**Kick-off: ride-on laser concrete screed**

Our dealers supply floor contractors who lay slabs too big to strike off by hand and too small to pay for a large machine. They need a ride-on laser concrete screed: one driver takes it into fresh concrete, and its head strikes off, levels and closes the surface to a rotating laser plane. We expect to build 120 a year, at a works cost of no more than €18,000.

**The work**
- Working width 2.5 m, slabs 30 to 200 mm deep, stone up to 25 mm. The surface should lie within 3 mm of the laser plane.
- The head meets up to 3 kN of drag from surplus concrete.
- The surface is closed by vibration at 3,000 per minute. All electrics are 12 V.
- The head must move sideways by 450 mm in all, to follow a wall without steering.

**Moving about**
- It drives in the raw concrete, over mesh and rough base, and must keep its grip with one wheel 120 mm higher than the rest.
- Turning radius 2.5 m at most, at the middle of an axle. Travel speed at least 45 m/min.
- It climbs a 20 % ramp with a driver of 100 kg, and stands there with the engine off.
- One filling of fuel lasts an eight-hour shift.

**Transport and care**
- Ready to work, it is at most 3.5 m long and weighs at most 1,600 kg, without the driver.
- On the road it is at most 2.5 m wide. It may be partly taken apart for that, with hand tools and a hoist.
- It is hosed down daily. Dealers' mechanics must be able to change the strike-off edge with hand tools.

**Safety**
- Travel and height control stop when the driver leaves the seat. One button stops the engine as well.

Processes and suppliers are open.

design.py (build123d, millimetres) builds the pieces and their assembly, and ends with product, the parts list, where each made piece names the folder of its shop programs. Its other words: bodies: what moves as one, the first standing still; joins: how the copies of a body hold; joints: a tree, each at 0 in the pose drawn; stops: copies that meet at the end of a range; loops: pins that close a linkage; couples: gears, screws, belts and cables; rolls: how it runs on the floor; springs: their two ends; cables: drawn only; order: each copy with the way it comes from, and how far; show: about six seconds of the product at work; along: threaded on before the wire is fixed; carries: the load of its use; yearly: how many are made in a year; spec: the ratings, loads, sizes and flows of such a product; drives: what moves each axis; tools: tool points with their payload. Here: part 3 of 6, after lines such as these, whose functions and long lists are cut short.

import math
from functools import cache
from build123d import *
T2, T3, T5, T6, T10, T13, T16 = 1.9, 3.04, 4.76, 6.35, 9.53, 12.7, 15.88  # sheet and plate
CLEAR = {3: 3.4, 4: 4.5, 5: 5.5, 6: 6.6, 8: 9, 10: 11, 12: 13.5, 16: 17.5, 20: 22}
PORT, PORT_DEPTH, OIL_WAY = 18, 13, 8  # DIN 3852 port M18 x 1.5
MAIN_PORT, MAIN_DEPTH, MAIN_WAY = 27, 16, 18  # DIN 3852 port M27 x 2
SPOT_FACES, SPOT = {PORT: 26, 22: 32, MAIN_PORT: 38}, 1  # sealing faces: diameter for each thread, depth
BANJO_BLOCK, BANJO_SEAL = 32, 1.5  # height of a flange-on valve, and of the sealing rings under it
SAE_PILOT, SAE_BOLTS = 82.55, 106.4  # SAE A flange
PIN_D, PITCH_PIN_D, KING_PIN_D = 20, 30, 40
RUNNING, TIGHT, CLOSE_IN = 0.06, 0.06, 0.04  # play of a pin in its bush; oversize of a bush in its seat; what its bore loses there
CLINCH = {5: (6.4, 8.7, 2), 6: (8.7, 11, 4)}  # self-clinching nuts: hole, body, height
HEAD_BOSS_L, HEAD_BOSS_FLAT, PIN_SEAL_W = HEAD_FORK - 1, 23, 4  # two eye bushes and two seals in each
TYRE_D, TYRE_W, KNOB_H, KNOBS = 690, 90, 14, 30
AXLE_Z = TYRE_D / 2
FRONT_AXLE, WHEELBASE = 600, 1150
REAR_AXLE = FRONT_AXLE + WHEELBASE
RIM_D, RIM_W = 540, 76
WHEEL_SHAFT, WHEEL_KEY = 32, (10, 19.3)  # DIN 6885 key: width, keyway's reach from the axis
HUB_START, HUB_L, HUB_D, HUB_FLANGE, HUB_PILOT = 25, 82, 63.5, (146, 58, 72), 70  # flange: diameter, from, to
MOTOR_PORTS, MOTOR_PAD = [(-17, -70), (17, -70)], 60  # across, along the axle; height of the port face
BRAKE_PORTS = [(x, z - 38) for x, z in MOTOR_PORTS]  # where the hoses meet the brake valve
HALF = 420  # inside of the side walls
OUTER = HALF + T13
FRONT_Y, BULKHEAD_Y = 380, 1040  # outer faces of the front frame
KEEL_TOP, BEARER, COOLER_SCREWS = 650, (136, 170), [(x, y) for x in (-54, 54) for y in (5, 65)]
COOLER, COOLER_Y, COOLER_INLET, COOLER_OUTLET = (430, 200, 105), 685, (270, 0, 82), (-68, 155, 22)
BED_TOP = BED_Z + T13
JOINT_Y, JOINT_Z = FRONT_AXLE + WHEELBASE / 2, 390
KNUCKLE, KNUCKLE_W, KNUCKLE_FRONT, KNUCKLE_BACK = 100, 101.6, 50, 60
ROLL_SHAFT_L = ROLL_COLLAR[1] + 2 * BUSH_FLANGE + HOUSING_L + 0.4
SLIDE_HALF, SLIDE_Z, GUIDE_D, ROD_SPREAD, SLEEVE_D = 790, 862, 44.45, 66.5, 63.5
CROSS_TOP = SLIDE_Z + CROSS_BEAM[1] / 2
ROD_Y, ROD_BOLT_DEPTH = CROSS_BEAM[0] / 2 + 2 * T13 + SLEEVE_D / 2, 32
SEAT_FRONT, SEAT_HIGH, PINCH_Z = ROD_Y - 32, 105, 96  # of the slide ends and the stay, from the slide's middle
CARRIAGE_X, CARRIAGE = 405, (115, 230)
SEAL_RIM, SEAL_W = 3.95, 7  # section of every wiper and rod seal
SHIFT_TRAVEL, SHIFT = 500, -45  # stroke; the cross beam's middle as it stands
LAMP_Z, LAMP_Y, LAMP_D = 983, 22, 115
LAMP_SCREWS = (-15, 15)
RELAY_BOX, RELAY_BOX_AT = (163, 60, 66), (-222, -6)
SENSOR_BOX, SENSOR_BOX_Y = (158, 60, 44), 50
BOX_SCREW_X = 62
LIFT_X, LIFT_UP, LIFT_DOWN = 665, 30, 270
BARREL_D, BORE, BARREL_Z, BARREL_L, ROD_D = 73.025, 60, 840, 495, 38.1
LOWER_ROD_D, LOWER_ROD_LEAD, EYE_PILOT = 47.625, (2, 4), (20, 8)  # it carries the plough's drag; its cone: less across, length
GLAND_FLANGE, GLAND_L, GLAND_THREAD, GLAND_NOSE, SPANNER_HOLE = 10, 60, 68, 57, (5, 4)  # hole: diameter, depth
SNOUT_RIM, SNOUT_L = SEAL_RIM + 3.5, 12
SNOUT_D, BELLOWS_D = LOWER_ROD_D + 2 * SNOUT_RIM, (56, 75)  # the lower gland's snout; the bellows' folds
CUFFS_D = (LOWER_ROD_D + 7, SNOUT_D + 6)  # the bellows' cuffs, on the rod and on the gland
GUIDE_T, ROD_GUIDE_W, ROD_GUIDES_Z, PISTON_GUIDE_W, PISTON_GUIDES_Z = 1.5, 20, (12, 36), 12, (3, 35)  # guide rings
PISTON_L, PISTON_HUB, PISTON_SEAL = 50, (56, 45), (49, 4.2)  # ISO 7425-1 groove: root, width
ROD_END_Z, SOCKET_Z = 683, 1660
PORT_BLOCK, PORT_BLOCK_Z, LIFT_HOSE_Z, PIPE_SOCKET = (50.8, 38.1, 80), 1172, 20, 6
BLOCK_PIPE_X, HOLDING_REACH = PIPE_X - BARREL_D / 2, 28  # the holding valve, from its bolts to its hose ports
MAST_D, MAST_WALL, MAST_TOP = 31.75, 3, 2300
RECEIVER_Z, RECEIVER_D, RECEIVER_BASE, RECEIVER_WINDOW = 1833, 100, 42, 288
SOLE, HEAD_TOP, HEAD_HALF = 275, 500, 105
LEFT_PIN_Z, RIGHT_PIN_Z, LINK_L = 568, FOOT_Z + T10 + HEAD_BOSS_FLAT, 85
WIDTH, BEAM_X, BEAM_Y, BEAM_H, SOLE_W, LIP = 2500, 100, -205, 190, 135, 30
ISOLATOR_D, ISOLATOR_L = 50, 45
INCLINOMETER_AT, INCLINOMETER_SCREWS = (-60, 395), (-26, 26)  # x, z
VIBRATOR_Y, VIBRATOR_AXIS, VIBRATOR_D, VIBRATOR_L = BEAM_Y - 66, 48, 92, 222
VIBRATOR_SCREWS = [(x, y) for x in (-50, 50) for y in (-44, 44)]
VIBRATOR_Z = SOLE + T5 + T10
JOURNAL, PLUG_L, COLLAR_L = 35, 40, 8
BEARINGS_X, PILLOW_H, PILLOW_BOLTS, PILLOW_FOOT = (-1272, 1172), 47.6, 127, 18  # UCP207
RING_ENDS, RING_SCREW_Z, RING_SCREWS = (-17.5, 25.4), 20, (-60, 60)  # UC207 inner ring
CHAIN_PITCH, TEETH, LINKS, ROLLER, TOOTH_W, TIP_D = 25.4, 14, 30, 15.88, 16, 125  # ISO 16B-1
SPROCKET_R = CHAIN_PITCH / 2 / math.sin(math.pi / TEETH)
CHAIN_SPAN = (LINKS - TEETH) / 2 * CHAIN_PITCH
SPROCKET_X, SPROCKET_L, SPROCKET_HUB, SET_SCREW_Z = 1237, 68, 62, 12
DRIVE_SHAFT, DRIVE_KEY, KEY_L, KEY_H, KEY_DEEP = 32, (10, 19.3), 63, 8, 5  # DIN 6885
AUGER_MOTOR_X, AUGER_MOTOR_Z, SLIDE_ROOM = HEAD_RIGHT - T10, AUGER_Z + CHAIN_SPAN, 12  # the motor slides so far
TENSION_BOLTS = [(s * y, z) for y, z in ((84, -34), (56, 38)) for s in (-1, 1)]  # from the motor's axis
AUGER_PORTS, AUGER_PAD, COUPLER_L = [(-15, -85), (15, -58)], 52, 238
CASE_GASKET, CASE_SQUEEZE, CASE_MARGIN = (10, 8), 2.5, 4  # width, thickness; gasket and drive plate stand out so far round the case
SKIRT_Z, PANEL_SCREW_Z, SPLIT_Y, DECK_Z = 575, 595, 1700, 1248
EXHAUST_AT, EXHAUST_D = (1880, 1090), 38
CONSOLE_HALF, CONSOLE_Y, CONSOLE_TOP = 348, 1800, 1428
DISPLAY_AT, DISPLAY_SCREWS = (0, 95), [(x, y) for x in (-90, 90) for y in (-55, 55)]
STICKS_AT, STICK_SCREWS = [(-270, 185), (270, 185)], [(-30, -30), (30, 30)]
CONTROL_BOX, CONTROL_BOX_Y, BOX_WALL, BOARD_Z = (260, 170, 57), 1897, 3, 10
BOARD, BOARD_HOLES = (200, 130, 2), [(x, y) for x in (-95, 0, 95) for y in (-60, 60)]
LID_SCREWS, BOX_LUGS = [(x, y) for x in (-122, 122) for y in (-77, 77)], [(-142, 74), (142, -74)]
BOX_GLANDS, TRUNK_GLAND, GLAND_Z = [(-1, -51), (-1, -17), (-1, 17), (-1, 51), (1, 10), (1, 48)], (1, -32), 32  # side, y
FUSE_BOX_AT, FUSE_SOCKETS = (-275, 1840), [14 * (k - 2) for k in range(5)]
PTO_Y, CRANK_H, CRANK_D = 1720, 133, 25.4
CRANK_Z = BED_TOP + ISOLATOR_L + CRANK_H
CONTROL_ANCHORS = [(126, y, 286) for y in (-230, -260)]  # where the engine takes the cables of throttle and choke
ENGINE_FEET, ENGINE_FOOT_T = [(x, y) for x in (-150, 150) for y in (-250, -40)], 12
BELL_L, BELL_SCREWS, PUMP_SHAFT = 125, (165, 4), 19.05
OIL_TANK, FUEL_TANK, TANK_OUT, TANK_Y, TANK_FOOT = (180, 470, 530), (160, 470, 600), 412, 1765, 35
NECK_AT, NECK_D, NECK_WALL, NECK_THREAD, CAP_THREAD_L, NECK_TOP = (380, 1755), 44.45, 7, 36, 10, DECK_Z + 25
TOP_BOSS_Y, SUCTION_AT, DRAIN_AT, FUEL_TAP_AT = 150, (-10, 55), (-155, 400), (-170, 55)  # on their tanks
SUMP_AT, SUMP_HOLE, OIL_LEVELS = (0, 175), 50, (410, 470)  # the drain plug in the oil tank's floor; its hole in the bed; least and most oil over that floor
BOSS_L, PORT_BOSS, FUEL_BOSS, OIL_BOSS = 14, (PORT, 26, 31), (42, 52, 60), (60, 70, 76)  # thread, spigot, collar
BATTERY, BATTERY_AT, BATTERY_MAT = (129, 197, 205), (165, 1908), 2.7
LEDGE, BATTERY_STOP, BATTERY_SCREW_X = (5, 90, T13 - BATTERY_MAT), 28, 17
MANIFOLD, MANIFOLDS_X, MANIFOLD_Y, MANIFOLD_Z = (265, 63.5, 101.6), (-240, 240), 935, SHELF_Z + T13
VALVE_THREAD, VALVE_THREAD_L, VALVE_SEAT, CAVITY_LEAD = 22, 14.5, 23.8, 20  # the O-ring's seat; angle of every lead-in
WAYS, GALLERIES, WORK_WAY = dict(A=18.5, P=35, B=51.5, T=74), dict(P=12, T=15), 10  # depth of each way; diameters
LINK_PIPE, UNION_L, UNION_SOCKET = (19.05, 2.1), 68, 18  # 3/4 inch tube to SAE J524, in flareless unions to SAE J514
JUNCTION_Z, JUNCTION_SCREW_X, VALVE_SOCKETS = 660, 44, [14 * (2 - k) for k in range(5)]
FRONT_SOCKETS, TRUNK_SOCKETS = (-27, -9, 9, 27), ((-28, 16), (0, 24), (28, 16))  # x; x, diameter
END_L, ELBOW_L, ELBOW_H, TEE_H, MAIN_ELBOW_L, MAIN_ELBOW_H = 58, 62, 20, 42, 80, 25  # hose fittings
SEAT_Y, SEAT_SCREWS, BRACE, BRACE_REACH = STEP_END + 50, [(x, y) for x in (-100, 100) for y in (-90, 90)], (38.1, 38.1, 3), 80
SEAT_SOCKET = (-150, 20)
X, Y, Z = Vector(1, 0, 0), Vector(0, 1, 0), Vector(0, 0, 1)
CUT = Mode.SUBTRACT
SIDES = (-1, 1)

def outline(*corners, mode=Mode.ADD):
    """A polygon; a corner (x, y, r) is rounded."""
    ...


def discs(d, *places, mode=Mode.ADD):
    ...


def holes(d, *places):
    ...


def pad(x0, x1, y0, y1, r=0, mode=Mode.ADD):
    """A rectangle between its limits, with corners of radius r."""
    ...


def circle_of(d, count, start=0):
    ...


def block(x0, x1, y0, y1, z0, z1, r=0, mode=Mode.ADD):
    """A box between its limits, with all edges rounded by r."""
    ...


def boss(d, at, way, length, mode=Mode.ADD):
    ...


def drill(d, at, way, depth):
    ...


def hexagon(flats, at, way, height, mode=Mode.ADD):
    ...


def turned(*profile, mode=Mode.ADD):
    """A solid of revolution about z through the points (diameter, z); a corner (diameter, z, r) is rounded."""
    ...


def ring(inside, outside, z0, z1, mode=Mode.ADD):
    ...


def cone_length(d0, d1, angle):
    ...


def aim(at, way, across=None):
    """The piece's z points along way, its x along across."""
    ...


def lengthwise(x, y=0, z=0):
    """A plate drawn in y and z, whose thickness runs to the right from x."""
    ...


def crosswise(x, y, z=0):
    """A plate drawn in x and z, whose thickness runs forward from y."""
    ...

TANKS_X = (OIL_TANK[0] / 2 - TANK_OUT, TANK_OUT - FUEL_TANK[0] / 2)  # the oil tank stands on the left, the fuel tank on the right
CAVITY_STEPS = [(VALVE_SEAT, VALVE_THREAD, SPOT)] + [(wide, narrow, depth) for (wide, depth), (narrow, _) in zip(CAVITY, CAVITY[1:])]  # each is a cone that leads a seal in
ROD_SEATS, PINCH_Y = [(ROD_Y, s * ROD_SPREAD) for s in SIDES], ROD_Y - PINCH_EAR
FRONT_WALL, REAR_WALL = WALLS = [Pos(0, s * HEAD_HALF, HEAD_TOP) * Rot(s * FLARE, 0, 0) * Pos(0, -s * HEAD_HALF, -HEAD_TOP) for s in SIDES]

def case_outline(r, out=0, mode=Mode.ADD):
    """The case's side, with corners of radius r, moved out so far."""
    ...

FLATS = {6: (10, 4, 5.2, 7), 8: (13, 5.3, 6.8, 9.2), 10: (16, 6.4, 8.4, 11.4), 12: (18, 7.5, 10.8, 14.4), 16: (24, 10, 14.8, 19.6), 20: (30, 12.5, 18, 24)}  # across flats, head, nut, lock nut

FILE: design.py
@cache
def make_nut(d, locking=True):
    flats, _, high, overall = FLATS[d]
    with BuildPart() as nut:
        hexagon(flats, (0, 0, 0), Z, high)
        if locking:
            turned((0, high), (flats * 0.94, high), (flats * 0.8, overall), (0, overall))
        drill(d, (0, 0, 0), Z, overall)
    return nut.part


@cache
def make_washer(bore, d, t):
    with BuildPart() as washer:
        ring(bore, d, 0, t)
    return washer.part


def make_clinch_nut(d):
    hole, body, high = CLINCH[d]
    with BuildPart() as nut:
        turned((d, -0.9), (hole, -0.9), (hole, 0), (body, 0), (body, high), (d, high))
    return nut.part


def make_key():
    """DIN 6885 A 10 x 8 x 63."""
    with BuildPart() as key:
        with BuildSketch(Plane.YZ):
            SlotOverall(KEY_L - 0.1, DRIVE_KEY[0], rotation=90)
        extrude(amount=KEY_H)
    return key.part


def make_o_ring():
    with BuildPart() as seal:
        Torus(30.5, 1.5)
    return seal.part


def make_wiper(rod):
    seat = rod + 2 * SEAL_RIM
    with BuildPart() as seal:
        turned((rod + 2, 0), (seat, 0), (seat, SEAL_W), (rod, SEAL_W), (rod, SEAL_W - 2))
    return seal.part


def make_rod_seal(rod):
    seat = rod + 2 * SEAL_RIM
    with BuildPart() as seal:
        turned((rod + 0.6, 0), (seat - 0.4, 0), (seat + 0.8, SEAL_W), (seat - 2, SEAL_W), (rod + 4, 3), (rod + 2, SEAL_W), (rod - 0.8, SEAL_W))
    return seal.part


def make_guide_ring(rod):
    return make_washer(rod + RUNNING, rod + 2 * GUIDE_T, ROD_GUIDE_W)


def make_piston_seal():
    """A polyurethane ring on a rubber one, which is squeezed in the groove."""
    root, width = PISTON_SEAL
    with BuildPart() as seal:
        turned((root - 0.8, -1), (root + 3, 0.2 - width / 2), (BORE, 0.2 - width / 2), (BORE, width / 2 - 0.2), (root + 3, width / 2 - 0.2), (root - 0.8, 1))
    return seal.part


def make_lip_seal(shaft, seat, width):
    with BuildPart() as seal:
        turned((shaft + 1.5, 0), (seat, 0), (seat, width), (shaft + 1.5, width), (shaft - 1, width / 2))
    return seal.part


def make_case_gasket():
    width, t = CASE_GASKET
    with BuildPart() as gasket:
        with BuildSketch():
            case_outline(width + 2, CASE_MARGIN)
            case_outline(2, CASE_MARGIN - width, CUT)
        extrude(amount=t)
    return gasket.part


def make_console_seal():
    with BuildPart() as seal:
        with BuildSketch(Plane.YZ):
            outline((0, 0), (0, 8, 2), (-8, 8, 5), (-8, 0))
        extrude(amount=CONSOLE_HALF, both=True)
    return seal.part


def make_hood_knob():
    """Its collar reaches over the lid's edge."""
    with BuildPart() as knob:
        turned((0, -12), (8, -12), (8, 0), (38, 0), (38, 3), (16, 5), (16, 12), (32, 15), (32, 23), (26, 26), (0, 26))
        for x, y in circle_of(36, 6):
            drill(10, (x, y, 10), Z, 16)
    return knob.part


def make_bellows():
    folds, length = 18, BARREL_Z - GLAND_FLANGE - ROD_END_Z
    step = (length - SNOUT_L - 19) / folds / 2
    skin = [(BELLOWS_D[k % 2], 14 + step * k) for k in range(2 * folds + 1)]
    with BuildPart() as bellows:
        turned((LOWER_ROD_D - 0.6, 0), (CUFFS_D[0], 0), (CUFFS_D[0], 12), *skin, (CUFFS_D[1], length - SNOUT_L - 2), (CUFFS_D[1], length), (SNOUT_D - 0.6, length), (SNOUT_D - 0.6, length - SNOUT_L),
               *[(d - 6, z) for d, z in skin[::-1]], (LOWER_ROD_D - 0.6, 12))
    return bellows.part


def make_clip(cuff):
    with BuildPart() as clip:
        ring(cuff - 0.4, cuff + 1.2, 0, 9)
        block(-10, 10, cuff / 2, cuff / 2 + 9, 0, 9, 2)
        hexagon(7, (10, cuff / 2 + 4.5, 4.5), X, 6)
    return clip.part


def make_isolator():
    """Rubber bobbin: a stud under z = 0, a tapped hole on top."""
    with BuildPart() as mount:
        turned((0, -12), (9, -12), (10, -11.5), (10, 0), (ISOLATOR_D, 0), (ISOLATOR_D, 4), (ISOLATOR_D - 5, ISOLATOR_L / 2), (ISOLATOR_D, ISOLATOR_L - 4), (ISOLATOR_D, ISOLATOR_L), (0, ISOLATOR_L))
        drill(10, (0, 0, ISOLATOR_L), -Z, 17)
    return mount.part


def make_mast_plug():
    with BuildPart() as plug:
        bore = MAST_D - 2 * MAST_WALL
        turned((0, -14), (bore - 2, -14), (bore + 0.06, -12), (bore + 0.06, 0), (MAST_D, 0), (MAST_D, 2), (MAST_D - 4, 4), (0, 4))
    return plug.part


def make_grease_nipple():
    with BuildPart() as nipple:
        turned((2, -5.5), (8, -5.5), (8, 0), (5, 0), (5, 7), (6.5, 8.5), (4, 11), (2, 11))
        hexagon(9, (0, 0, 0), Z, 3.5)
        drill(2, (0, 0, 0), Z, 11)
    return nipple.part


def make_battery_mat():
    with BuildPart() as mat:
        block(-BATTERY[0] / 2, BATTERY[0] / 2, -BATTERY[1] / 2, BATTERY[1] / 2, 0, BATTERY_MAT + 0.3)
        block(-LEDGE[1] / 2, LEDGE[1] / 2, -BATTERY[1] / 2 - LEDGE[0], BATTERY[1] / 2 + LEDGE[0], 0, BATTERY_MAT + 0.3)
    return mat.part


def make_grommet(hole, t):
    with BuildPart() as grommet:
        turned((hole - 8, -3), (hole, -3), (hole + 3, 0), (hole, 0), (hole, t), (hole + 6, t), (hole + 6, t + 3), (hole - 8, t + 3))
    return grommet.part


def make_edge_trim(window, r, t):
    """Lines a hose window in a plate that lies from z = 0 to t."""
    x0, x1, y0, y1 = window
    with BuildPart() as trim:
        for z, high, over, mode in ((-2, 2, 1.5, Mode.ADD), (0, t, 0, Mode.ADD), (t, 2, 4, Mode.ADD), (-2, t + 4, -2, CUT)):
            with BuildSketch(Plane.XY.offset(z)):
                pad(x0 - over, x1 + over, y0 - over, y1 + over, r + over)
            extrude(amount=high, mode=mode)
    return trim.part


# ---- Hydraulic units
def make_hose_fitting(*branches):
    """A port adapter with a crimped ferrule: straight, or with a branch at each height given."""
    with BuildPart() as fitting:
        boss(PORT, (0, 0, 0), -Z, PORT_DEPTH - 2)
        hexagon(22, (0, 0, 0), Z, 8)
        boss(18, (0, 0, 0), Z, max(branches) + 10 if branches else END_L)
        for at, way in [((0, 0, z), X) for z in branches] or [((0, 0, -4), Z)]:
            boss(14, at, way, ELBOW_L)
            hexagon(17, Vector(at) + way * 16, way, 11)
            boss(19, Vector(at) + way * 32, way, ELBOW_L - 32)
            drill(OIL_WAY, at, way, ELBOW_L)
        drill(OIL_WAY, (0, 0, -PORT_DEPTH), Z, PORT_DEPTH + max(branches, default=0))
    return fitting.part


def make_wide_hose_end():
    with BuildPart() as fitting:
        turned((11, 2 - PORT_DEPTH), (PORT, 2 - PORT_DEPTH), (PORT, 0), (PORT, 28), (25, 28), (25, END_L), (11, END_L))
        for z in (0, 12):
            hexagon(22, (0, 0, z), Z, 9)
        drill(11, (0, 0, 0), Z, END_L)
    return fitting.part


def make_main_fitting(pipe, hose):
    """An adapter for a gallery's port, with a flareless union for the link pipe, a hose tail along x, or both."""
    length = UNION_L if pipe else MAIN_ELBOW_H + 14
    with BuildPart() as fitting:
        boss(MAIN_PORT, (0, 0, 0), -Z, MAIN_DEPTH - 3)
        hexagon(32, (0, 0, 0), Z, 8)
        boss(28, (0, 0, 0), Z, length)
        if pipe:
            hexagon(32, (0, 0, length), -Z, 16)
            drill(LINK_PIPE[0], (0, 0, length), -Z, UNION_SOCKET)
            drill(LINK_PIPE[0] - 2 * LINK_PIPE[1], (0, 0, 0), Z, length)
        if hose:
            boss(25, (0, 0, MAIN_ELBOW_H), X, MAIN_ELBOW_L)
            boss(32, (40, 0, MAIN_ELBOW_H), X, MAIN_ELBOW_L - 40)
            drill(MAIN_WAY, (0, 0, MAIN_ELBOW_H), X, MAIN_ELBOW_L)
        drill(MAIN_WAY, (0, 0, -MAIN_DEPTH), Z, MAIN_DEPTH + MAIN_ELBOW_H + 10)
    return fitting.part


def make_port_plug(thread=PORT, length=PORT_DEPTH - 2, flats=22):
    with BuildPart() as plug:
        boss(thread, (0, 0, 0), -Z, length)
        hexagon(flats, (0, 0, 0), Z, 8)
    return plug.part


SENSOR_SOCKET = (16, 32)


def make_pressure_sensor():
    """The bus comes in by one socket and leaves by the other."""
    with BuildPart() as sensor:
        add(make_port_plug())
        boss(21, (0, 0, 0), Z, 42)
        boss(12, (-SENSOR_SOCKET[0], 0, SENSOR_SOCKET[1]), X, 2 * SENSOR_SOCKET[0])
    return sensor.part


def make_banjo_bolt():
    grip = BANJO_BLOCK + BANJO_SEAL
    with BuildPart() as bolt:
        turned((0, 0), (PORT - 0.2, 0), (PORT - 0.2, -8), (14, -8), (14, -24), (PORT - 0.2, -24), (PORT - 0.2, -grip), (PORT, -grip), (PORT, 2 - PORT_DEPTH - grip), (9, 2 - PORT_DEPTH - grip), (9, -10), (0, -10))
        hexagon(22, (0, 0, 0), Z, 9)
        for way in (X, Y):
            drill(7, way * -9 - Z * BANJO_BLOCK / 2, way, 18)
    return bolt.part


def banjo_seats(places):
    """The sealing rings under a flange-on valve that stands on y = 0, and the holes for its hollow bolts."""
    for x, z in places:
        boss(24, (x, 0, z), Y, BANJO_SEAL)
        drill(PORT + 0.2, (x, 0, z), Y, BANJO_SEAL + BANJO_BLOCK)


def make_brake_valve():
    """Two counterbalance valves shut the motor's ports. Its shuttle lifts the brake from the hoses' side, which the axle's valve vents in neutral."""
    top = BANJO_SEAL + BANJO_BLOCK
    with BuildPart() as valve:
        block(-34, 34, BANJO_SEAL, top, BRAKE_PORTS[0][1] - 17, MOTOR_PORTS[0][1] + 17, 2)
        boss(12, (0, 0, MOTOR_PORTS[0][1] + 11), Y, BANJO_SEAL)  # way to the brake
        banjo_seats(MOTOR_PORTS)
        for x, z in BRAKE_PORTS:
            hexagon(17, (x, top / 2, z - 17), -Z, 2)
            drill(PORT, (x, top, z), -Y, PORT_DEPTH)
            drill(WORK_WAY, (x, top, z), -Y, BANJO_BLOCK / 2 + 6)
            drill(OIL_WAY, (x, top - BANJO_BLOCK / 2, z), Z, 38)
    return valve.part


def make_holding_valve():
    """Two counterbalance valves lock the cylinder until pressure in the other hose opens them; their poppets are left out"""
    top, ways = BANJO_SEAL + BANJO_BLOCK, [(0, s * LIFT_HOSE_Z) for s in SIDES]
    with BuildPart() as valve:
        block(-18, HOLDING_REACH, BANJO_SEAL, top, -38, 38, 2)
        banjo_seats(ways)
        for _, z in ways:
            hexagon(17, (12, top - BANJO_BLOCK / 2, math.copysign(38, z)), Z * z / LIFT_HOSE_Z, 12)
            drill(PORT, (HOLDING_REACH, top - BANJO_BLOCK / 2, z), -X, PORT_DEPTH)
            drill(OIL_WAY, (0, top - BANJO_BLOCK / 2, z), X, HOLDING_REACH)
    return valve.part


STEER_RELIEF_WAYS = [(0, s * (WAYS["B"] - WAYS["A"]) / 2) for s in SIDES]


def make_steering_relief():
    """Lies on both ways of the steering, and opens from the push way into the other; its poppet is left out"""
    top = BANJO_SEAL + BANJO_BLOCK
    with BuildPart() as valve:
        block(-18, 18, BANJO_SEAL, top, -34, 34, 2)
        banjo_seats(STEER_RELIEF_WAYS)
        hexagon(17, (-18, top - BANJO_BLOCK / 2, 0), -X, 12)
    return valve.part


def cartridge(*coils):
    """It bears on its spot face at z = 0."""
    with BuildPart() as valve:
        boss(VALVE_THREAD, (0, 0, 0), -Z, PORT_DEPTH - 2)
        boss(9, (0, 0, 0), -Z, WAYS["T"] + 5)
        for wide, narrow, depth in CAVITY_STEPS[1:]:  # a sealed land between each two ways
            boss(narrow - 0.06, (0, 0, SPOT - depth - cone_length(wide, narrow, CAVITY_LEAD) - 0.2), -Z, 2.4)
        hexagon(27, (0, 0, 0), Z, 10)
        top = coils[-1] + 44 if coils else 36
        boss(16, (0, 0, 0), Z, top + 6)
        for z in coils:
            boss(38, (0, 0, z), Z, 44)
            block(-11, 11, 10, 24, 50, 74, 2)
        hexagon(19, (0, 0, top), Z, 10)
    return valve.part


def make_valve():
    return cartridge(12, 58)


def make_relief_valve():
    return cartridge()


def orbital_motor(d, length, shaft):
    """Gerotor set and end cover behind a mounting face at z = 0; the caller adds flange and ports."""
    boss(SAE_PILOT - 0.05, (0, 0, 0), Z, 6)
    boss(d - 20, (0, 0, 0), -Z, length / 2 + 10)
    turned((0, -length + 8), (d - 8, -length + 8), (d, -length + 12), (d, -length / 2 - 10), (0, -length / 2 - 10))
    for x, y in circle_of(d - 28, 7):
        hexagon(13, (x, y, -length + 8), -Z, 8)
    drill(shaft, (0, 0, 6), -Z, 66)


def motor_ports(places, height):
    xs, zs = zip(*places)
    block(min(xs) - 17, max(xs) + 17, 30, height, min(zs) - 17, max(zs) + 17, 3)
    for x, z in places:
        drill(PORT, (x, height, z), -Y, PORT_DEPTH)


def make_wheel_motor():
    with BuildPart() as motor:
        with BuildSketch():
            RectangleRounded(108, 108, 14)
        extrude(amount=-26)
        orbital_motor(120, 235, 40)
        motor_ports(MOTOR_PORTS, MOTOR_PAD)
        for x, y in circle_of(SAE_BOLTS, 4, 45):
            drill(12, (x, y, 0), -Z, 21)
    return motor.part


def make_wheel_shaft():
    end = HUB_START + HUB_L - 2
    with BuildPart() as shaft:
        turned((0, -59.9), (39.94, -59.9), (39.94, HUB_START), (WHEEL_SHAFT - 0.02, HUB_START), (WHEEL_SHAFT - 0.02, end - 1), (WHEEL_SHAFT - 2, end), (0, end))
        block(10, WHEEL_KEY[1] - 0.3, -WHEEL_KEY[0] / 2, WHEEL_KEY[0] / 2, HUB_START + 8, end - 8)
        drill(12, (0, 0, end), -Z, 28)
    return shaft.part


def make_auger_motor():
    with BuildPart() as motor:
        with BuildSketch():
            outline((-78, 0, 13), (0, -54, 45), (78, 0, 13), (0, 54, 45))
        extrude(amount=-16)
        orbital_motor(100, 162, 40)
        motor_ports(AUGER_PORTS, AUGER_PAD)
        for s in SIDES:
            drill(12, (s * SAE_BOLTS / 2, 0, 0), -Z, 16)
    return motor.part


def make_auger_motor_shaft():
    seat = SPROCKET_X - AUGER_MOTOR_X
    with BuildPart() as shaft:
        turned((0, -59.9), (39.94, -59.9), (39.94, seat), (DRIVE_SHAFT - 0.02, seat), (DRIVE_SHAFT - 0.02, seat + SPROCKET_L + 1), (DRIVE_SHAFT - 2, seat + SPROCKET_L + 2), (0, seat + SPROCKET_L + 2))
        block(8, DRIVE_KEY[1] - 0.3, -DRIVE_KEY[0] / 2, DRIVE_KEY[0] / 2, seat + 3, seat + SPROCKET_L - 3)
    return shaft.part


def make_coupler():
    with BuildPart() as coupler:
        turned((OIL_WAY, 2 - PORT_DEPTH), (PORT, 2 - PORT_DEPTH), (PORT, 0), (19, 0), (19, 30), (26, 32), (26, 78), (30, 80), (30, 118), (24, 122), (24, 140), (18, 142), (18, 185), (24, 187), (24, COUPLER_L), (OIL_WAY, COUPLER_L))
        for z in (0, 125, 160):
            hexagon(24, (0, 0, z), Z, 14)
        drill(11, (0, 0, -PORT_DEPTH), Z, PORT_DEPTH + COUPLER_L)
    return coupler.part


def make_dust_cap():
    with BuildPart() as cap:
        turned((0, 0), (30, 0), (34, 3), (34, 28), (44, 30), (44, 36), (27, 36), (27, 4), (0, 4))
        block(-4, 4, -4, 4, -9, 1)
        drill(3, (-4, 0, -5), X, 8)
    return cap.part


RAM_NECK, RAM_REACH, RAM_GLAND, RAM_PISTON = 45, 55, 30, 40


def ram_eye(width, way):
    """A cross tube on the pin, with a neck along way."""
    boss(38, (-width / 2, 0, 0), X, width)
    boss(24, (0, 0, 0), way, RAM_REACH)
    drill(PIN_D, (-width / 2, 0, 0), X, width)


def make_barrel(ram, ports, valve=None):
    """A welded cylinder's barrel along z from its base pin, with a hose end at each (place, way), and the block of its holding valve."""
    end = ram["shut"] - RAM_REACH
    with BuildPart() as barrel:
        ram_eye(ram["eye"], Z)
        turned((0, RAM_NECK), (ram["outer"] - 6, RAM_NECK), (ram["outer"], RAM_NECK + 3), (ram["outer"], end - 3), (ram["outer"] - 6, end), (0, end))
        if valve:
            block(*valve, 2)
        for at, way in ports:
            at = Vector(at)
            boss(22, (0, 0, at.Z), (at.X, at.Y, 0), Vector(at.X, at.Y).length + 11)
            boss(18, at, way, 45)
            drill(OIL_WAY, at, way, 45)
        drill(ram["bore"], (0, 0, end - RAM_GLAND), -Z, ram["stroke"] + RAM_PISTON)
        drill(ram["rod"] + 0.06, (0, 0, end), -Z, RAM_GLAND)
    return barrel.part


def make_ram_rod(ram):
    """Its rod and piston, along -z from the eye."""
    length = RAM_REACH + RAM_GLAND + ram["stroke"]
    with BuildPart() as rod:
        ram_eye(ram["eye"], -Z)
        boss(ram["rod"], (0, 0, -RAM_NECK), -Z, length - RAM_NECK)
        boss(ram["bore"] - 0.06, (0, 0, -length), -Z, RAM_PISTON)
    return rod.part


STEER_PORTS = [((x, -44, 250), -Z) for x in (20, -20)]
PITCH_PORTS, PITCH_VALVE = [((0, y, 262), -X) for y in (50, 73)], (-14, 24, 30, 88, 240, 275)
SHIFT_PORTS = [((-36, 0, z), -Y) for z in (490, 530)]


def make_tyre():
    crown = TYRE_D - 2 * KNOB_H
    with BuildPart() as knobs:
        for z0, z1, turn, drop in ((-9, 9, 0, 0), (-31, -14, 180 / KNOBS, 0), (14, 31, 180 / KNOBS, 0), (-45, -31, 0, 8), (31, 45, 0, 8)):
            with BuildSketch(Plane.XZ.rotated((0, 0, turn - 90 - 2.75))):
                pad(crown / 2 - 20, TYRE_D / 2 - drop, z0, z1)
            revolve(axis=Axis.Z, revolution_arc=5.5)
    with BuildPart() as tyre:
        with BuildSketch(Plane.XZ):
            outline((RIM_D / 2 - 0.5, -RIM_W / 2), (RIM_D / 2 + 30, -42, 40), (crown / 2, -40, 22), (crown / 2, 40, 22), (RIM_D / 2 + 30, 42, 40), (RIM_D / 2 - 0.5, RIM_W / 2))
        revolve(axis=Axis.Z)
        with PolarLocations(0, KNOBS):
            add(knobs.part)
    return tyre.part


def make_pillow_block():
    """The axis is z; the foot lies on y = PILLOW_H."""
    with BuildPart() as housing:
        with BuildSketch():
            pad(-45, 45, 0, PILLOW_H - 5)
            discs(91)
        extrude(amount=14.5, both=True)
        with BuildSketch():
            pad(-83.5, 83.5, PILLOW_H - PILLOW_FOOT, PILLOW_H, 3)
        extrude(amount=24, both=True)
        drill(47, (0, 0, -24), Z, 48)
        for s in SIDES:
            drill(17, (s * PILLOW_BOLTS / 2, 0, 0), Y, PILLOW_H)
    return housing.part


def make_bearing_ring():
    inner_end, outer_end = RING_ENDS
    with BuildPart() as inner:
        turned((JOURNAL + 4, inner_end), (46.94, inner_end), (46.94, outer_end), (JOURNAL, outer_end), (JOURNAL, inner_end + 2))
        for turn in RING_SCREWS:
            drill(8, (0, 0, RING_SCREW_Z), -Y.rotate(Axis.Z, turn), 30)
    return inner.part


def make_chain():
    """Rollers between two bands of side plates, round sprockets at (0, 0) and (0, CHAIN_SPAN)."""
    arc, run = circle_of(2 * SPROCKET_R, TEETH)[:TEETH // 2 + 1], [CHAIN_PITCH * k for k in range(1, (LINKS - TEETH) // 2)]
    rollers = [(x, CHAIN_SPAN + y) for x, y in arc] + [(-x, -y) for x, y in arc] + [(s * SPROCKET_R, y) for s in SIDES for y in run]
    with BuildPart() as chain:
        with BuildSketch(Plane.XY.offset(8.5), Plane.XY.offset(-16)):
            with Locations((0, CHAIN_SPAN / 2)):
                SlotCenterToCenter(CHAIN_SPAN, 2 * SPROCKET_R + 21, rotation=90)
                SlotCenterToCenter(CHAIN_SPAN, 2 * SPROCKET_R - 21, rotation=90, mode=CUT)
        extrude(amount=7.5)
        with BuildSketch():
            discs(ROLLER, *rollers)
        extrude(amount=18, both=True)
    return chain.part


# ---- Engine and pump; the origin is the crank axis on the power take-off face
def make_engine():
    with BuildPart() as engine:
        block(-120, 120, -280, 0, ENGINE_FOOT_T - CRANK_H, 100, 18)
        for y in (-250, -40):
            block(-175, 175, y - 24, y + 24, -CRANK_H, ENGINE_FOOT_T - CRANK_H)
        for s in SIDES:
            with Locations(Pos(0, -145 + 12 * s, 0) * Rot(0, 45 * s, 0)):
                block(-42, 42, -42, 42, 60, 215)
                for k in range(6):
                    block(-60, 60, -60, 60, 125 + 15 * k, 130 + 15 * k)
                block(-48, 48, -55, 55, 215, 250, 12)
        block(-40, 40, -190, -100, 95, 205)
        boss(68, (142, -205, -45), Y, 130)
        boss(66, (-115, -140, -55), -X, 70)
        boss(10, (142, -75, -45), Y, 16)
        drill(CRANK_D + 4.6, (0, 0, 0), -Y, 60)
        for x, y in ENGINE_FEET:
            drill(CLEAR[10], (x, y, -CRANK_H), Z, ENGINE_FOOT_T)
        for x, z in circle_of(*BELL_SCREWS, 45):
            drill(8, (x, 0, z), -Y, 18)
    return engine.part


def make_engine_shroud():
    """Fan housing, air cleaner, and the control panel that works governor and choke."""
    with BuildPart() as shroud:
        with BuildSketch(Plane.XZ.offset(280)):
            outline((-150, -115, 60), (150, -115, 60), (175, 130, 60), (70, 225, 30), (-70, 225, 30), (-175, 130, 60))
        extrude(amount=55)
        with BuildSketch(Plane.XZ.offset(335)):
            for d in (200, 150, 100, 50):
                discs(d)
                holes(d - 24)
        extrude(amount=5)
        block(-115, 115, -300, -60, 205, 300, 25)
        boss(60, (0, -180, 300), Z, 10)
        block(110, 136, -275, -215, 232, 272, 3)
        for at in CONTROL_ANCHORS:
            boss(11, at, -Z, 16)
    return shroud.part


def make_muffler():
    """With its guard, which stands 12 off it."""
    y, z = EXHAUST_AT[0] - PTO_Y, EXHAUST_AT[1] - CRANK_Z
    with BuildPart() as muffler:
        with BuildSketch(Plane.YZ):
            pad(1, 129, 121, 279, 55)
            pad(3, 127, 123, 277, 53, CUT)
        extrude(amount=197, both=True)
        for s in SIDES:
            boss(10, (s * 60, 110, 200), Y, 18)
        with BuildLine() as path:
            FilletPolyline((-130, 75, 200), (-130, 75, z - 130), (-130, y, z - 60), (-190, y, z), (20 - HALF, y, z), radius=45)
        with BuildSketch(Plane((-130, 75, 200))):
            discs(EXHAUST_D)
        sweep(path=path.line)
        block(-185, 185, 15, 115, 135, 265, 45)
        block(-40, 40, -30, 60, 100, 160)
    return muffler.part


def make_tail_pipe():
    """Goes through the tower's wall onto the muffler's pipe, and ends 45 outside."""
    with BuildPart() as pipe:
        ring(EXHAUST_D, EXHAUST_D + 3, -35, OUTER - HALF + 68)
        ring(EXHAUST_D, EXHAUST_D + 7, -32, -14)
        block(-9, 9, EXHAUST_D / 2 + 2, EXHAUST_D / 2 + 11, -32, -14, 2)
    return pipe.part


def keyed_shaft(d, z0, z1, key0, key1):
    boss(d - 0.02, (0, 0, z0), Z, z1 - z0)
    block(0, d / 2 + 2.5, -3, 3, key0, key1)


def make_crankshaft():
    with BuildPart() as shaft:
        boss(CRANK_D + 4.54, (0, 0, -59.9), Z, 84.9)
        keyed_shaft(CRANK_D, 25, 66, 28, 62)
    return shaft.part


def make_coupling():
    with BuildPart() as coupling:
        turned((CRANK_D, 25), (56, 25), (56, 55), (66, 55), (66, 87), (56, 87), (56, 115), (PUMP_SHAFT, 115), (PUMP_SHAFT, 71), (CRANK_D, 71))
        block(0, CRANK_D / 2 + 2.8, -3, 3, 25, 71, mode=CUT)
        block(0, PUMP_SHAFT / 2 + 2.8, -3, 3, 71, 115, mode=CUT)
        for z in (42, 100):
            drill(8, (0, 0, z), Y, 40)
    return coupling.part

def make_bell_housing():
    with BuildPart() as bell:
        turned((112, 0), (190, 0), (190, 10), (126, 10), (126, BELL_L - 16), (134, BELL_L - 16), (134, BELL_L), (SAE_PILOT, BELL_L), (SAE_PILOT, BELL_L - 16), (112, BELL_L - 22))
        block(-18, 18, 30, 80, 30, 108, mode=CUT)
        for x, y in circle_of(*BELL_SCREWS, 45):
            drill(CLEAR[8], (x, y, 0), Z, 10)
        for s in SIDES:
            drill(10, (s * SAE_BOLTS / 2, 0, BELL_L), -Z, 20)
    return bell.part


PUMP_HALF, PUMP_DRAIN, PUMP_SOCKET = 62, (20, 75), (-42, 82, 145)
PUMP_INLET, PUMP_OUTLET, PUMP_PORT_Z, SUCTION_PORT = (26, BED_TOP + SUCTION_AT[1] - CRANK_Z, 68), (-32, -135, 50), 150, 42  # the ends of its two elbows
PUMP_PORTS = [(SUCTION_PORT, PUMP_INLET[0]), (MAIN_PORT, PUMP_OUTLET[0])]


def make_pump():
    """With its pressure control on top, and its two ports beneath."""
    with BuildPart() as pump:
        with BuildSketch():
            outline((-76, 0, 12), (0, -54, 45), (76, 0, 12), (0, 54, 45))
        extrude(amount=14)
        boss(SAE_PILOT - 0.05, (0, 0, 0), -Z, 6)
        block(-56, 56, -PUMP_HALF, PUMP_HALF, 14, 185, 10)
        block(-30, 30, PUMP_HALF - 5, PUMP_HALF + 38, 112, 178, 4)
        boss(14, PUMP_SOCKET, X, 14)
        for d, x in PUMP_PORTS:
            drill(d, (x, -PUMP_HALF, PUMP_PORT_Z), Y, MAIN_DEPTH)
        drill(PUMP_SHAFT + 0.04, (0, 0, -6), Z, 46)
        drill(PORT, (PUMP_DRAIN[0], PUMP_HALF, PUMP_DRAIN[1]), -Y, PORT_DEPTH)
        for s in SIDES:
            drill(CLEAR[10], (s * SAE_BOLTS / 2, 0, 0), Z, 14)
            drill(24, (s * SAE_BOLTS / 2, 0, 14), Z, 180)
    return pump.part


def make_pump_elbow(end, port, d, bore):
    """Its stud is screwed into the pump, and the swept tail swivels on it."""
    x, y, z = end
    stud = Vector(x, -PUMP_HALF, PUMP_PORT_Z)
    with BuildPart() as elbow:
        with BuildLine() as path:
            FilletPolyline(end, (x, y, PUMP_PORT_Z), stud, radius=45)
        with BuildSketch(Plane(end)):
            discs(d)
            holes(bore)
        sweep(path=path.line)
        boss(port, stud, Y, MAIN_DEPTH - 3)
        hexagon(port + 4, stud, -Y, 8)
        drill(bore, stud - Y * 9, Y, MAIN_DEPTH + 9)
    return elbow.part


def make_pump_shaft():
    with BuildPart() as shaft:
        keyed_shaft(PUMP_SHAFT, -45, 39.9, -42, -12)
    return shaft.part


COOLER_SOCKET = (-30, 112, 45)


def make_cooler():
    """A flat core over two fans, which blow up through it; its foot holds the bypass and the thermostat."""
    l, w, h = COOLER
    with BuildPart() as cooler:
        block(-l / 2, l / 2, -w / 2, w / 2, h - 45, h, 4)
        for k in range(15):
            block(30 - l / 2, l / 2 - 30, 12 * k - 87, 12 * k - 81, h - 45, h, mode=CUT)
        for s in SIDES:
            boss(150, (s * (l / 2 - 75), 0, 12), Z, h - 57)
            drill(142, (s * (l / 2 - 75), 0, 12), Z, h - 57)
            boss(60, (s * (l / 2 - 75), 0, 18), Z, h - 63)
        block(-62, 62, -20, 80, 0, h - 45)
        block(COOLER_OUTLET[0] - 20, 0, 78, w / 2, 3, h - 45)
        boss(14, COOLER_SOCKET, -Y, 14)
        for tip, way in ((COOLER_INLET, X), (COOLER_OUTLET, Y)):
            boss(32, tip, -way, 60)
            drill(MAIN_WAY, tip, -way, 60)
        for x, y in COOLER_SCREWS:
            drill(8, (x, y, 0), Z, 14)
    return cooler.part


def boss_plug(seat):
    boss(seat[0], (0, 0, 0), -Z, BOSS_L)
    hexagon(seat[0] + 8, (0, 0, 0), Z, 12)


def make_return_filter():
    with BuildPart() as head:
        boss_plug(OIL_BOSS)
        boss(54, (0, 0, 0), -Z, 260)
        turned((0, 12), (70, 12), (76, 16), (76, 56), (60, 64), (0, 64))
        boss(32, (0, 0, 34), Y, 70)
        drill(MAIN_WAY, (0, 70, 34), -Y, 40)
    return head.part


def make_suction_strainer():
    with BuildPart() as strainer:
        boss_plug(OIL_BOSS)
        boss(56, (0, 0, 0), -Z, 170)
        boss(40, (0, 0, 0), Z, 50)
        drill(32, (0, 0, 50), -Z, 220)
    return strainer.part


FUEL_COIL = (22, 46)  # from the boss, length


def make_fuel_valve():
    """With a strainer, a hose tail along x and its coil along y. It is open only while the ignition is on."""
    at, length = FUEL_COIL
    with BuildPart() as outlet:
        boss_plug(FUEL_BOSS)
        boss(34, (0, 0, 0), -Z, 90)
        boss(18, (0, 0, 0), Z, 33)
        boss(16, (0, 0, at), X, 36)
        boss(12, (0, 0, at), Y, length)
        boss(19, (0, 11, at), Y, length - 19)
        drill(7, (0, 0, at), X, 36)
        drill(7, (0, 0, -90), Z, 90 + at)
    return outlet.part


def make_fuel_sender():
    with BuildPart() as sender:
        boss_plug(FUEL_BOSS)
        boss(12, (0, 0, 0), -Z, 200)
        boss(24, (0, 0, 12), Z, 14)
    return sender.part


def make_filler_cap():
    with BuildPart() as cap:
        turned((0, -CAP_THREAD_L), (NECK_THREAD, -CAP_THREAD_L), (NECK_THREAD, 0), (62, 0), (62, 40), (52, 48), (0, 48))
        for x, y in circle_of(68, 10):
            drill(10, (x, y, 4), Z, 48)
    return cap.part


def make_dipstick_cap():
    """Two grooves mark the least and the most oil."""
    marks = [BED_TOP + level - NECK_TOP for level in OIL_LEVELS]
    with BuildPart() as cap:
        add(make_filler_cap())
        boss(6, (0, 0, 0), -Z, 25 - marks[0])
        for z in marks:
            ring(5, 6, z - 0.5, z + 0.5, CUT)
    return cap.part


# ---- Electrical units
BATTERY_POSTS = [(-40, -70), (-40, 70)]


def make_battery():
    w, l, h = BATTERY
    with BuildPart() as battery:
        block(-w / 2, w / 2, -l / 2, l / 2, 0, h, 5)
        block(-LEDGE[1] / 2, LEDGE[1] / 2, -l / 2 - LEDGE[0], l / 2 + LEDGE[0], 0, LEDGE[2])
        for x, y in BATTERY_POSTS:
            boss(18, (x, y, h), Z, 18)
    return battery.part


def make_battery_terminal():
    with BuildPart() as terminal:
        block(-16, 16, -22, 22, 0, 26, 4)
        drill(18, (0, 0, 0), Z, 19)
    return terminal.part


def make_junction_box():
    """Five sockets on each side for valves, fan and sensors, three beneath for the cables from the console, and four in front."""
    with BuildPart() as box:
        block(-55, 55, -36, 36, 0, 40, 3)
        for s in SIDES:
            for y in VALVE_SOCKETS:
                boss(11, (s * 54, y, 20), s * X, 11)
            drill(CLEAR[6], (s * JUNCTION_SCREW_X, 0, 0), Z, 40)
            drill(12, (s * JUNCTION_SCREW_X, 0, 36), Z, 4)
        for x in FRONT_SOCKETS:
            boss(16, (x, 18, 36), Z, 12)
        for x, d in TRUNK_SOCKETS:
            boss(d, (x, -35, 25), -Y, 9)
    return box.part


def make_inclinometer():
    with BuildPart() as sensor:
        block(-18, 18, -25, 25, 0, 24, 3)
        block(-34, 34, -9, 9, 0, 5)
        boss(12, (0, 24, 13), Y, 12)
        for x in INCLINOMETER_SCREWS:
            drill(CLEAR[5], (x, 0, 0), Z, 5)
    return sensor.part


def make_head_box(size, gland=False):
    l, w, h = size
    with BuildPart() as box:
        with BuildSketch():
            RectangleRounded(l, w, 5)
        extrude(amount=h)
        with BuildSketch(Plane.XY.offset(h - 12)):
            RectangleRounded(l, w, 5)
            RectangleRounded(l - 2, w - 2, 4, mode=CUT)
        extrude(amount=1, mode=CUT)
        for s in SIDES:
            drill(CLEAR[5], (s * BOX_SCREW_X, 0, 0), Z, h)
            drill(12, (s * BOX_SCREW_X, 0, 6), Z, h)
            drill(16, (s * l / 2, 0, h / 2 - 4), -s * X, 9)
        if gland:
            drill(16, (0, -w / 2, h / 3), Y, 9)
            for s in SIDES:  # the heads of its lid's screws
                boss(10, (s * (l / 2 - 20), -w / 2, h - 6), -Y, 3)
                hexagon(4, (s * (l / 2 - 20), -w / 2 - 3, h - 6), Y, 2, CUT)
    return box.part


def make_connector():
    with BuildPart() as connector:
        turned((0, -8), (16, -8), (16, 0), (20, 0), (20, 14), (27, 14), (27, 32), (21, 34), (21, 46), (24, 46), (24, 58), (14, 64), (0, 64))
        hexagon(24, (0, 0, 0), Z, 5)
    return connector.part


def make_cable_gland():
    with BuildPart() as gland:
        turned((10, -8), (16, -8), (16, 0), (15.2, 0), (15.2, 5.5), (21.2, 5.5), (21.2, 19), (15.2, 25), (10, 25))
        hexagon(19, (0, 0, 0), Z, 3.5)
        drill(10, (0, 0, 0), Z, 25)
    return gland.part


def make_trunk_gland():
    with BuildPart() as gland:
        turned((16, -8), (25, -8), (25, 0), (24, 0), (24, 7), (31, 7), (31, 25), (24, 32), (16, 32))
        hexagon(30, (0, 0, 0), Z, 5)
        drill(16, (0, 0, 0), Z, 32)
    return gland.part


def make_lamp():
    with BuildPart() as lamp:
        turned((0, 0), (50, 0), (LAMP_D - 14, 18), (LAMP_D, 34), (LAMP_D, 52), (LAMP_D - 12, 52), (LAMP_D - 12, 48), (LAMP_D - 6, 48), (LAMP_D - 6, 44), (0, 44))
        for x in LAMP_SCREWS:
            drill(6, (x, 0, 0), Z, 14)
        boss(12, (0, -52, 30), -X, 40)
    return lamp.part


def make_lamp_glass():
    with BuildPart() as glass:
        with BuildSketch(Plane.XZ):
            outline((0, 44), (LAMP_D / 2 - 3, 44), (LAMP_D / 2 - 3, 48), (LAMP_D / 2 - 6, 48), (LAMP_D / 2 - 6, 52), (LAMP_D / 4, 60, 60), (0, 60))
        revolve(axis=Axis.Z)
    return glass.part


def make_receiver_base():
    with BuildPart() as base:
        turned((MAST_D + 0.25, 0), (RECEIVER_D - 16, 0), (RECEIVER_D - 4, 6), (RECEIVER_D - 4, RECEIVER_BASE - 6), (RECEIVER_D, RECEIVER_BASE - 6), (RECEIVER_D, RECEIVER_BASE), (MAST_D + 0.25, RECEIVER_BASE))
        block(-28, 28, -52, -40, 8, RECEIVER_BASE - 8, 2)
        boss(20, (40, 0, 18), X, 16)
        drill(8, (0, 0, 18), X, 56)
        boss(18, (-40, 0, 18), -X, 62)
        boss(25, (-62, 0, 18), -X, 18)
    return base.part


def make_receiver_window():
    with BuildPart() as window:
        ring(MAST_D + 4, RECEIVER_D, 0, RECEIVER_WINDOW)
    return window.part


def make_receiver_cap():
    with BuildPart() as cap:
        with BuildSketch(Plane.XZ):
            outline((MAST_D / 2 + 0.15, 0), (RECEIVER_D / 2, 0), (RECEIVER_D / 2, 9, 6), (MAST_D / 2 + 8, 17, 20), (MAST_D / 2 + 0.15, 17))
        revolve(axis=Axis.Z)
    return cap.part


def make_clamp_lever(length):
    """The stud's tip is the origin; the handle points along x."""
    with BuildPart() as lever:
        turned((0, 0), (7, 0), (8, 0.5), (8, length), (14, length), (14, length + 8), (19, length + 8), (17, length + 28), (0, length + 28))
        with BuildSketch(Plane.XZ):
            outline((0, length + 12), (72, length + 34, 4), (70, length + 43, 4), (0, length + 26))
        extrude(amount=6, both=True)
    return lever.part


def make_vibrator():
    """The axis is x; the weights turn under the end caps."""
    r, end = VIBRATOR_D / 2, VIBRATOR_L / 2
    with BuildPart() as case:
        with BuildSketch():
            outline((-end, 0), (end, 0), (end, r - 3, 9), (66, r - 2), (66, r + 1), (36, r + 1), (36, r - 3), (-36, r - 3), (-36, r + 1), (-66, r + 1), (-66, r - 2), (-end, r - 3, 9))
        revolve(axis=Axis.X)
        for s in SIDES:
            block(s * 50 - 16, s * 50 + 16, -54, 54, -VIBRATOR_AXIS, 12 - VIBRATOR_AXIS)
            for y in (-28, 28):
                boss(15, (s * 38, y, 38), s * X, 32)
                hexagon(10, (s * 70, y, 38), s * X, 5)
        block(-40, 40, -34, 34, 25, 62, 5)
        block(-44, 44, -38, 38, 62, 88, 9)
        boss(20, (20, -30, 50), -Y, 22)
        for x, y in VIBRATOR_SCREWS:
            drill(CLEAR[8], (x, y, -VIBRATOR_AXIS), Z, 12)
            drill(15, (x, y, 12 - VIBRATOR_AXIS), Z, VIBRATOR_D)
        drill(15, (-end + 3, 0, 0), X, VIBRATOR_L - 6)
        drill(44, (-30, 0, 0), X, 60)
        drill(10, (20, -52, 50), Y, 52)
        drill(8, (20, -6, 50), -Z, 50)
        for s in SIDES:
            drill(74, (s * 70, 0, 0), s * X, end - 73)
    return case.part


WEIGHT_X, WEIGHT_W = 84, 16  # the vibrator's two eccentric weights: inner face, thickness


def make_vibrator_rotor():
    with BuildPart() as rotor:
        boss(14.96, (-102, 0, 0), X, 204)
        boss(43, (-29.8, 0, 0), X, 59.6)
        with BuildSketch(Plane.YZ.offset(WEIGHT_X), Plane.YZ.offset(-WEIGHT_X - WEIGHT_W)):
            discs(64)
            pad(-40, 40, 6, 40, mode=CUT)
        extrude(amount=WEIGHT_W)
    return rotor.part


BOX_THREADS = [(16, at) for at in BOX_GLANDS] + [(25, TRUNK_GLAND)]


def make_control_box():
    l, w, h = CONTROL_BOX
    with BuildPart() as box:
        with BuildSketch():
            RectangleRounded(l, w, 8)
        extrude(amount=h)
        with BuildSketch(Plane.XY.offset(BOX_WALL)):
            RectangleRounded(l - 4 * BOX_WALL, w - 2 * BOX_WALL, 5)
            holes(14, *LID_SCREWS)
        extrude(amount=h, mode=CUT)
        for x, y in BOARD_HOLES:
            boss(7, (x, y, 0), Z, BOARD_Z)
            drill(3, (x, y, BOARD_Z), -Z, 8)
        for x, y in LID_SCREWS:
            drill(4, (x, y, h), -Z, 12)
        for x, y in BOX_LUGS:
            block(x - 14, x + 14, y - 6, y + 6, 0, BOX_WALL)
            drill(CLEAR[6], (x, y, 0), Z, BOX_WALL)
        for d, (s, y) in BOX_THREADS:
            drill(d, (s * l / 2, y, GLAND_Z), -s * X, 2 * BOX_WALL)
    return box.part


def make_control_box_lid():
    with BuildPart() as lid:
        with BuildSketch():
            RectangleRounded(*CONTROL_BOX[:2], 8)
            holes(CLEAR[4], *LID_SCREWS)
        extrude(amount=BOX_WALL)
    return lid.part


def make_fuse_box():
    with BuildPart() as box:
        block(-38, 38, -28, 28, 0, 48, 4)
        block(-55, 55, -10, 10, 0, 4)
        for s in SIDES:
            drill(CLEAR[6], (s * 45, 0, 0), Z, 4)
        for x in FUSE_SOCKETS:
            boss(12, (x, 28, 26), Y, 8)
    return box.part


def make_display():
    with BuildPart() as display:
        with BuildSketch():
            RectangleRounded(200, 130, 10)
            holes(CLEAR[5], *DISPLAY_SCREWS)
        extrude(amount=8)
        block(-70, 70, -42, 42, 7, 8, mode=CUT)
        block(-80, 80, -47, 47, -20, 0)
        for s in SIDES:
            boss(16, (s * 60, 0, -20), -Z, 8)
    return display.part


def make_joystick():
    with BuildPart() as stick:
        with BuildSketch():
            RectangleRounded(76, 76, 8)
            holes(CLEAR[5], *STICK_SCREWS)
        extrude(amount=4)
        turned((0, -36), (50, -36), (50, 4), (56, 4), (52, 14), (40, 18), (40, 24), (26, 30), (14, 40), (14, 52), (28, 62), (32, 80), (24, 92), (0, 94))
    return stick.part


def make_panel_switch(head):
    """A 22 mm panel device; head is "mushroom", "knob", "key" or "lever"."""
    with BuildPart() as switch:
        turned((0, -40), (20, -40), (20, -18), (22, -18), (22, 0), (29, 0), (29, 7), (26, 10), (0, 10))
        if head == "mushroom":
            turned((0, 10), (18, 10), (18, 18), (40, 20), (40, 28), (28, 33), (0, 34))
        elif head == "knob":
            turned((0, 10), (10, 10), (10, 22), (30, 28), (32, 34), (26, 40), (0, 41))
        else:
            block(*((-1.5, 1.5, -11, 11, 8, 36) if head == "key" else (-4, 4, -12, 12, 8, 26)), 1)
    return switch.part


def make_switch_nut():
    with BuildPart() as nut:
        hexagon(27, (0, 0, 0), Z, 6)
        drill(22, (0, 0, 0), Z, 6)
    return nut.part


def make_seat():
    """With a low back, and a switch in its pan that stops travel and auger when the driver leaves"""
    with BuildPart() as seat:
        with BuildSketch(Plane.YZ):
            outline((-170, 0, 20), (135, 0, 30), (157, 215, 18), (115, 218, 18), (95, 75, 50), (-170, 48, 22))
        extrude(amount=215, both=True)
        fillet(seat.faces().filter_by(Axis.X).edges(), 15)
        with BuildSketch(Plane.XZ):
            outline((-215, 110), (-150, 45, 60), (150, 45, 60), (215, 110))
        extrude(amount=200, mode=CUT)
        boss(14, (*SEAT_SOCKET, 0), -Z, 12)
        for x, y in SEAT_SCREWS:
            drill(8, (x, y, 0), Z, 18)
    return seat.part


# ---- Where the pieces stand
CORNERS = [(s, y) for y in (FRONT_AXLE, REAR_AXLE) for s in SIDES]
WHEELS = [aim((s * HALF, y, AXLE_Z), s * X, s * Y) for s, y in CORNERS]
MOTORS = [aim((s * HALF, y, AXLE_Z), s * X, s * Z * (1 if y == FRONT_AXLE else -1)) for s, y in CORNERS]  # their ports face the machine's ends
BRAKE_VALVES = [motor * Pos(0, MOTOR_PAD, 0) for motor in MOTORS]
DISC_Z = HUB_START + HUB_FLANGE[2]
OIL, FUEL = Pos(TANKS_X[0], TANK_Y, BED_TOP) * Rot(0, 0, 180), Pos(TANKS_X[1], TANK_Y, BED_TOP)
BATTERY_SIDES = [Pos(*BATTERY_AT, BED_TOP) * Rot(0, 0, turn) * Pos(BATTERY[1] / 2 + 0.2, 0, 0) for turn in (-90, 90)]
ENGINE = Pos(0, PTO_Y, CRANK_Z)
CRANK = aim((0, PTO_Y, CRANK_Z), Y, -X)
PUMP = CRANK * Pos(0, 0, BELL_L)
MANIFOLDS = [Pos(x, MANIFOLD_Y, MANIFOLD_Z) for x in MANIFOLDS_X]
OIL_COOLER = Pos(0, COOLER_Y, KEEL_TOP + T6)
JUNCTION = crosswise(0, BULKHEAD_Y - T13, JUNCTION_Z)
CONTROLLER = Pos(0, CONTROL_BOX_Y, DECK_Z)
THRUST_PLATE = aim((0, JOINT_Y + KNUCKLE_BACK + ROLL_SHAFT_L, JOINT_Z), Y, -X)
HEAD = Pos(SHIFT, 0, 0)
LEFT_X, RIGHT_X = SHIFT - LIFT_X, SHIFT + LIFT_X
LIFTS = [Pos(LEFT_X, 0, 0), Pos(RIGHT_X, 0, 0) * Rot(0, 0, 180)]
PORT_BLOCKS = [lift * Pos(BARREL_D / 2, 0, PORT_BLOCK_Z) * Rot(turn, 0, 0) for lift, turn in zip(LIFTS, (0, 180))]
HOLDING_VALVES = [place * Pos(BLOCK_PIPE_X, PORT_BLOCK[1] / 2 - SPOT, 0) for place in PORT_BLOCKS]
HEAD_BOSSES = [aim((x, -HEAD_BOSS_L / 2, z), Y, -up * X) for x, z, up in ((LEFT_X, LEFT_PIN_Z, 1), (RIGHT_X, RIGHT_PIN_Z + LINK_L, 1), (RIGHT_X, RIGHT_PIN_Z, -1))]
LOWER_GLANDS, UPPER_GLANDS = [[lift * end for lift in LIFTS] for end in (Pos(0, 0, BARREL_Z - GLAND_FLANGE), Pos(0, 0, BARREL_Z + BARREL_L + GLAND_FLANGE) * Rot(180, 0, 0))]
SOCKETS = [Pos(x, 0, SOCKET_Z) * Rot(0, 0, turn) for x, turn in ((LEFT_X, 90), (RIGHT_X, 0))]
RECEIVERS = [Pos(x, 0, RECEIVER_Z) * Rot(0, 0, turn) for x, turn in ((LEFT_X, -90), (RIGHT_X, 0))]
SLEEVES = [aim((SHIFT + s * CARRIAGE_X, ROD_Y, SLIDE_Z + up * ROD_SPREAD), X, up * Z) for s in SIDES for up in SIDES]
ROD_ENDS = [aim((s * (SLIDE_HALF + T16), ROD_Y, SLIDE_Z + up * ROD_SPREAD), s * X) for s in SIDES for up in SIDES]
PINCH_SEATS = [crosswise(k * (SLIDE_HALF + T16 / 2), PINCH_Y, SLIDE_Z + up * PINCH_Z) for k in (-1, 0, 1) for up in SIDES]
RELAY = Pos(SHIFT + RELAY_BOX_AT[0], RELAY_BOX_AT[1], CROSS_TOP)
SENSOR = Pos(SHIFT - CARRIAGE_X, SENSOR_BOX_Y, SLIDE_Z + CARRIAGE[1] / 2 + T6)
CONNECTORS = [box * aim((s * size[0] / 2, 0, size[2] / 2 - 4), s * X) for box, size in ((RELAY, RELAY_BOX), (SENSOR, SENSOR_BOX)) for s in SIDES]
RELAY_GLAND = RELAY * aim((0, -RELAY_BOX[1] / 2, RELAY_BOX[2] / 3), -Y)
LAMP = crosswise(SHIFT, LAMP_Y, LAMP_Z)
VIBRATOR = Pos(SHIFT + BEAM_X, VIBRATOR_Y, VIBRATOR_Z + VIBRATOR_AXIS)
INCLINOMETER = FRONT_WALL * aim((SHIFT + INCLINOMETER_AT[0], -HEAD_HALF, INCLINOMETER_AT[1]), -Y, Z)
AUGER_MOTOR = lengthwise(SHIFT + AUGER_MOTOR_X, 0, AUGER_MOTOR_Z)
TENSION_SEATS = [AUGER_MOTOR * aim((y, z, 0), -Z) for y, z in TENSION_BOLTS]
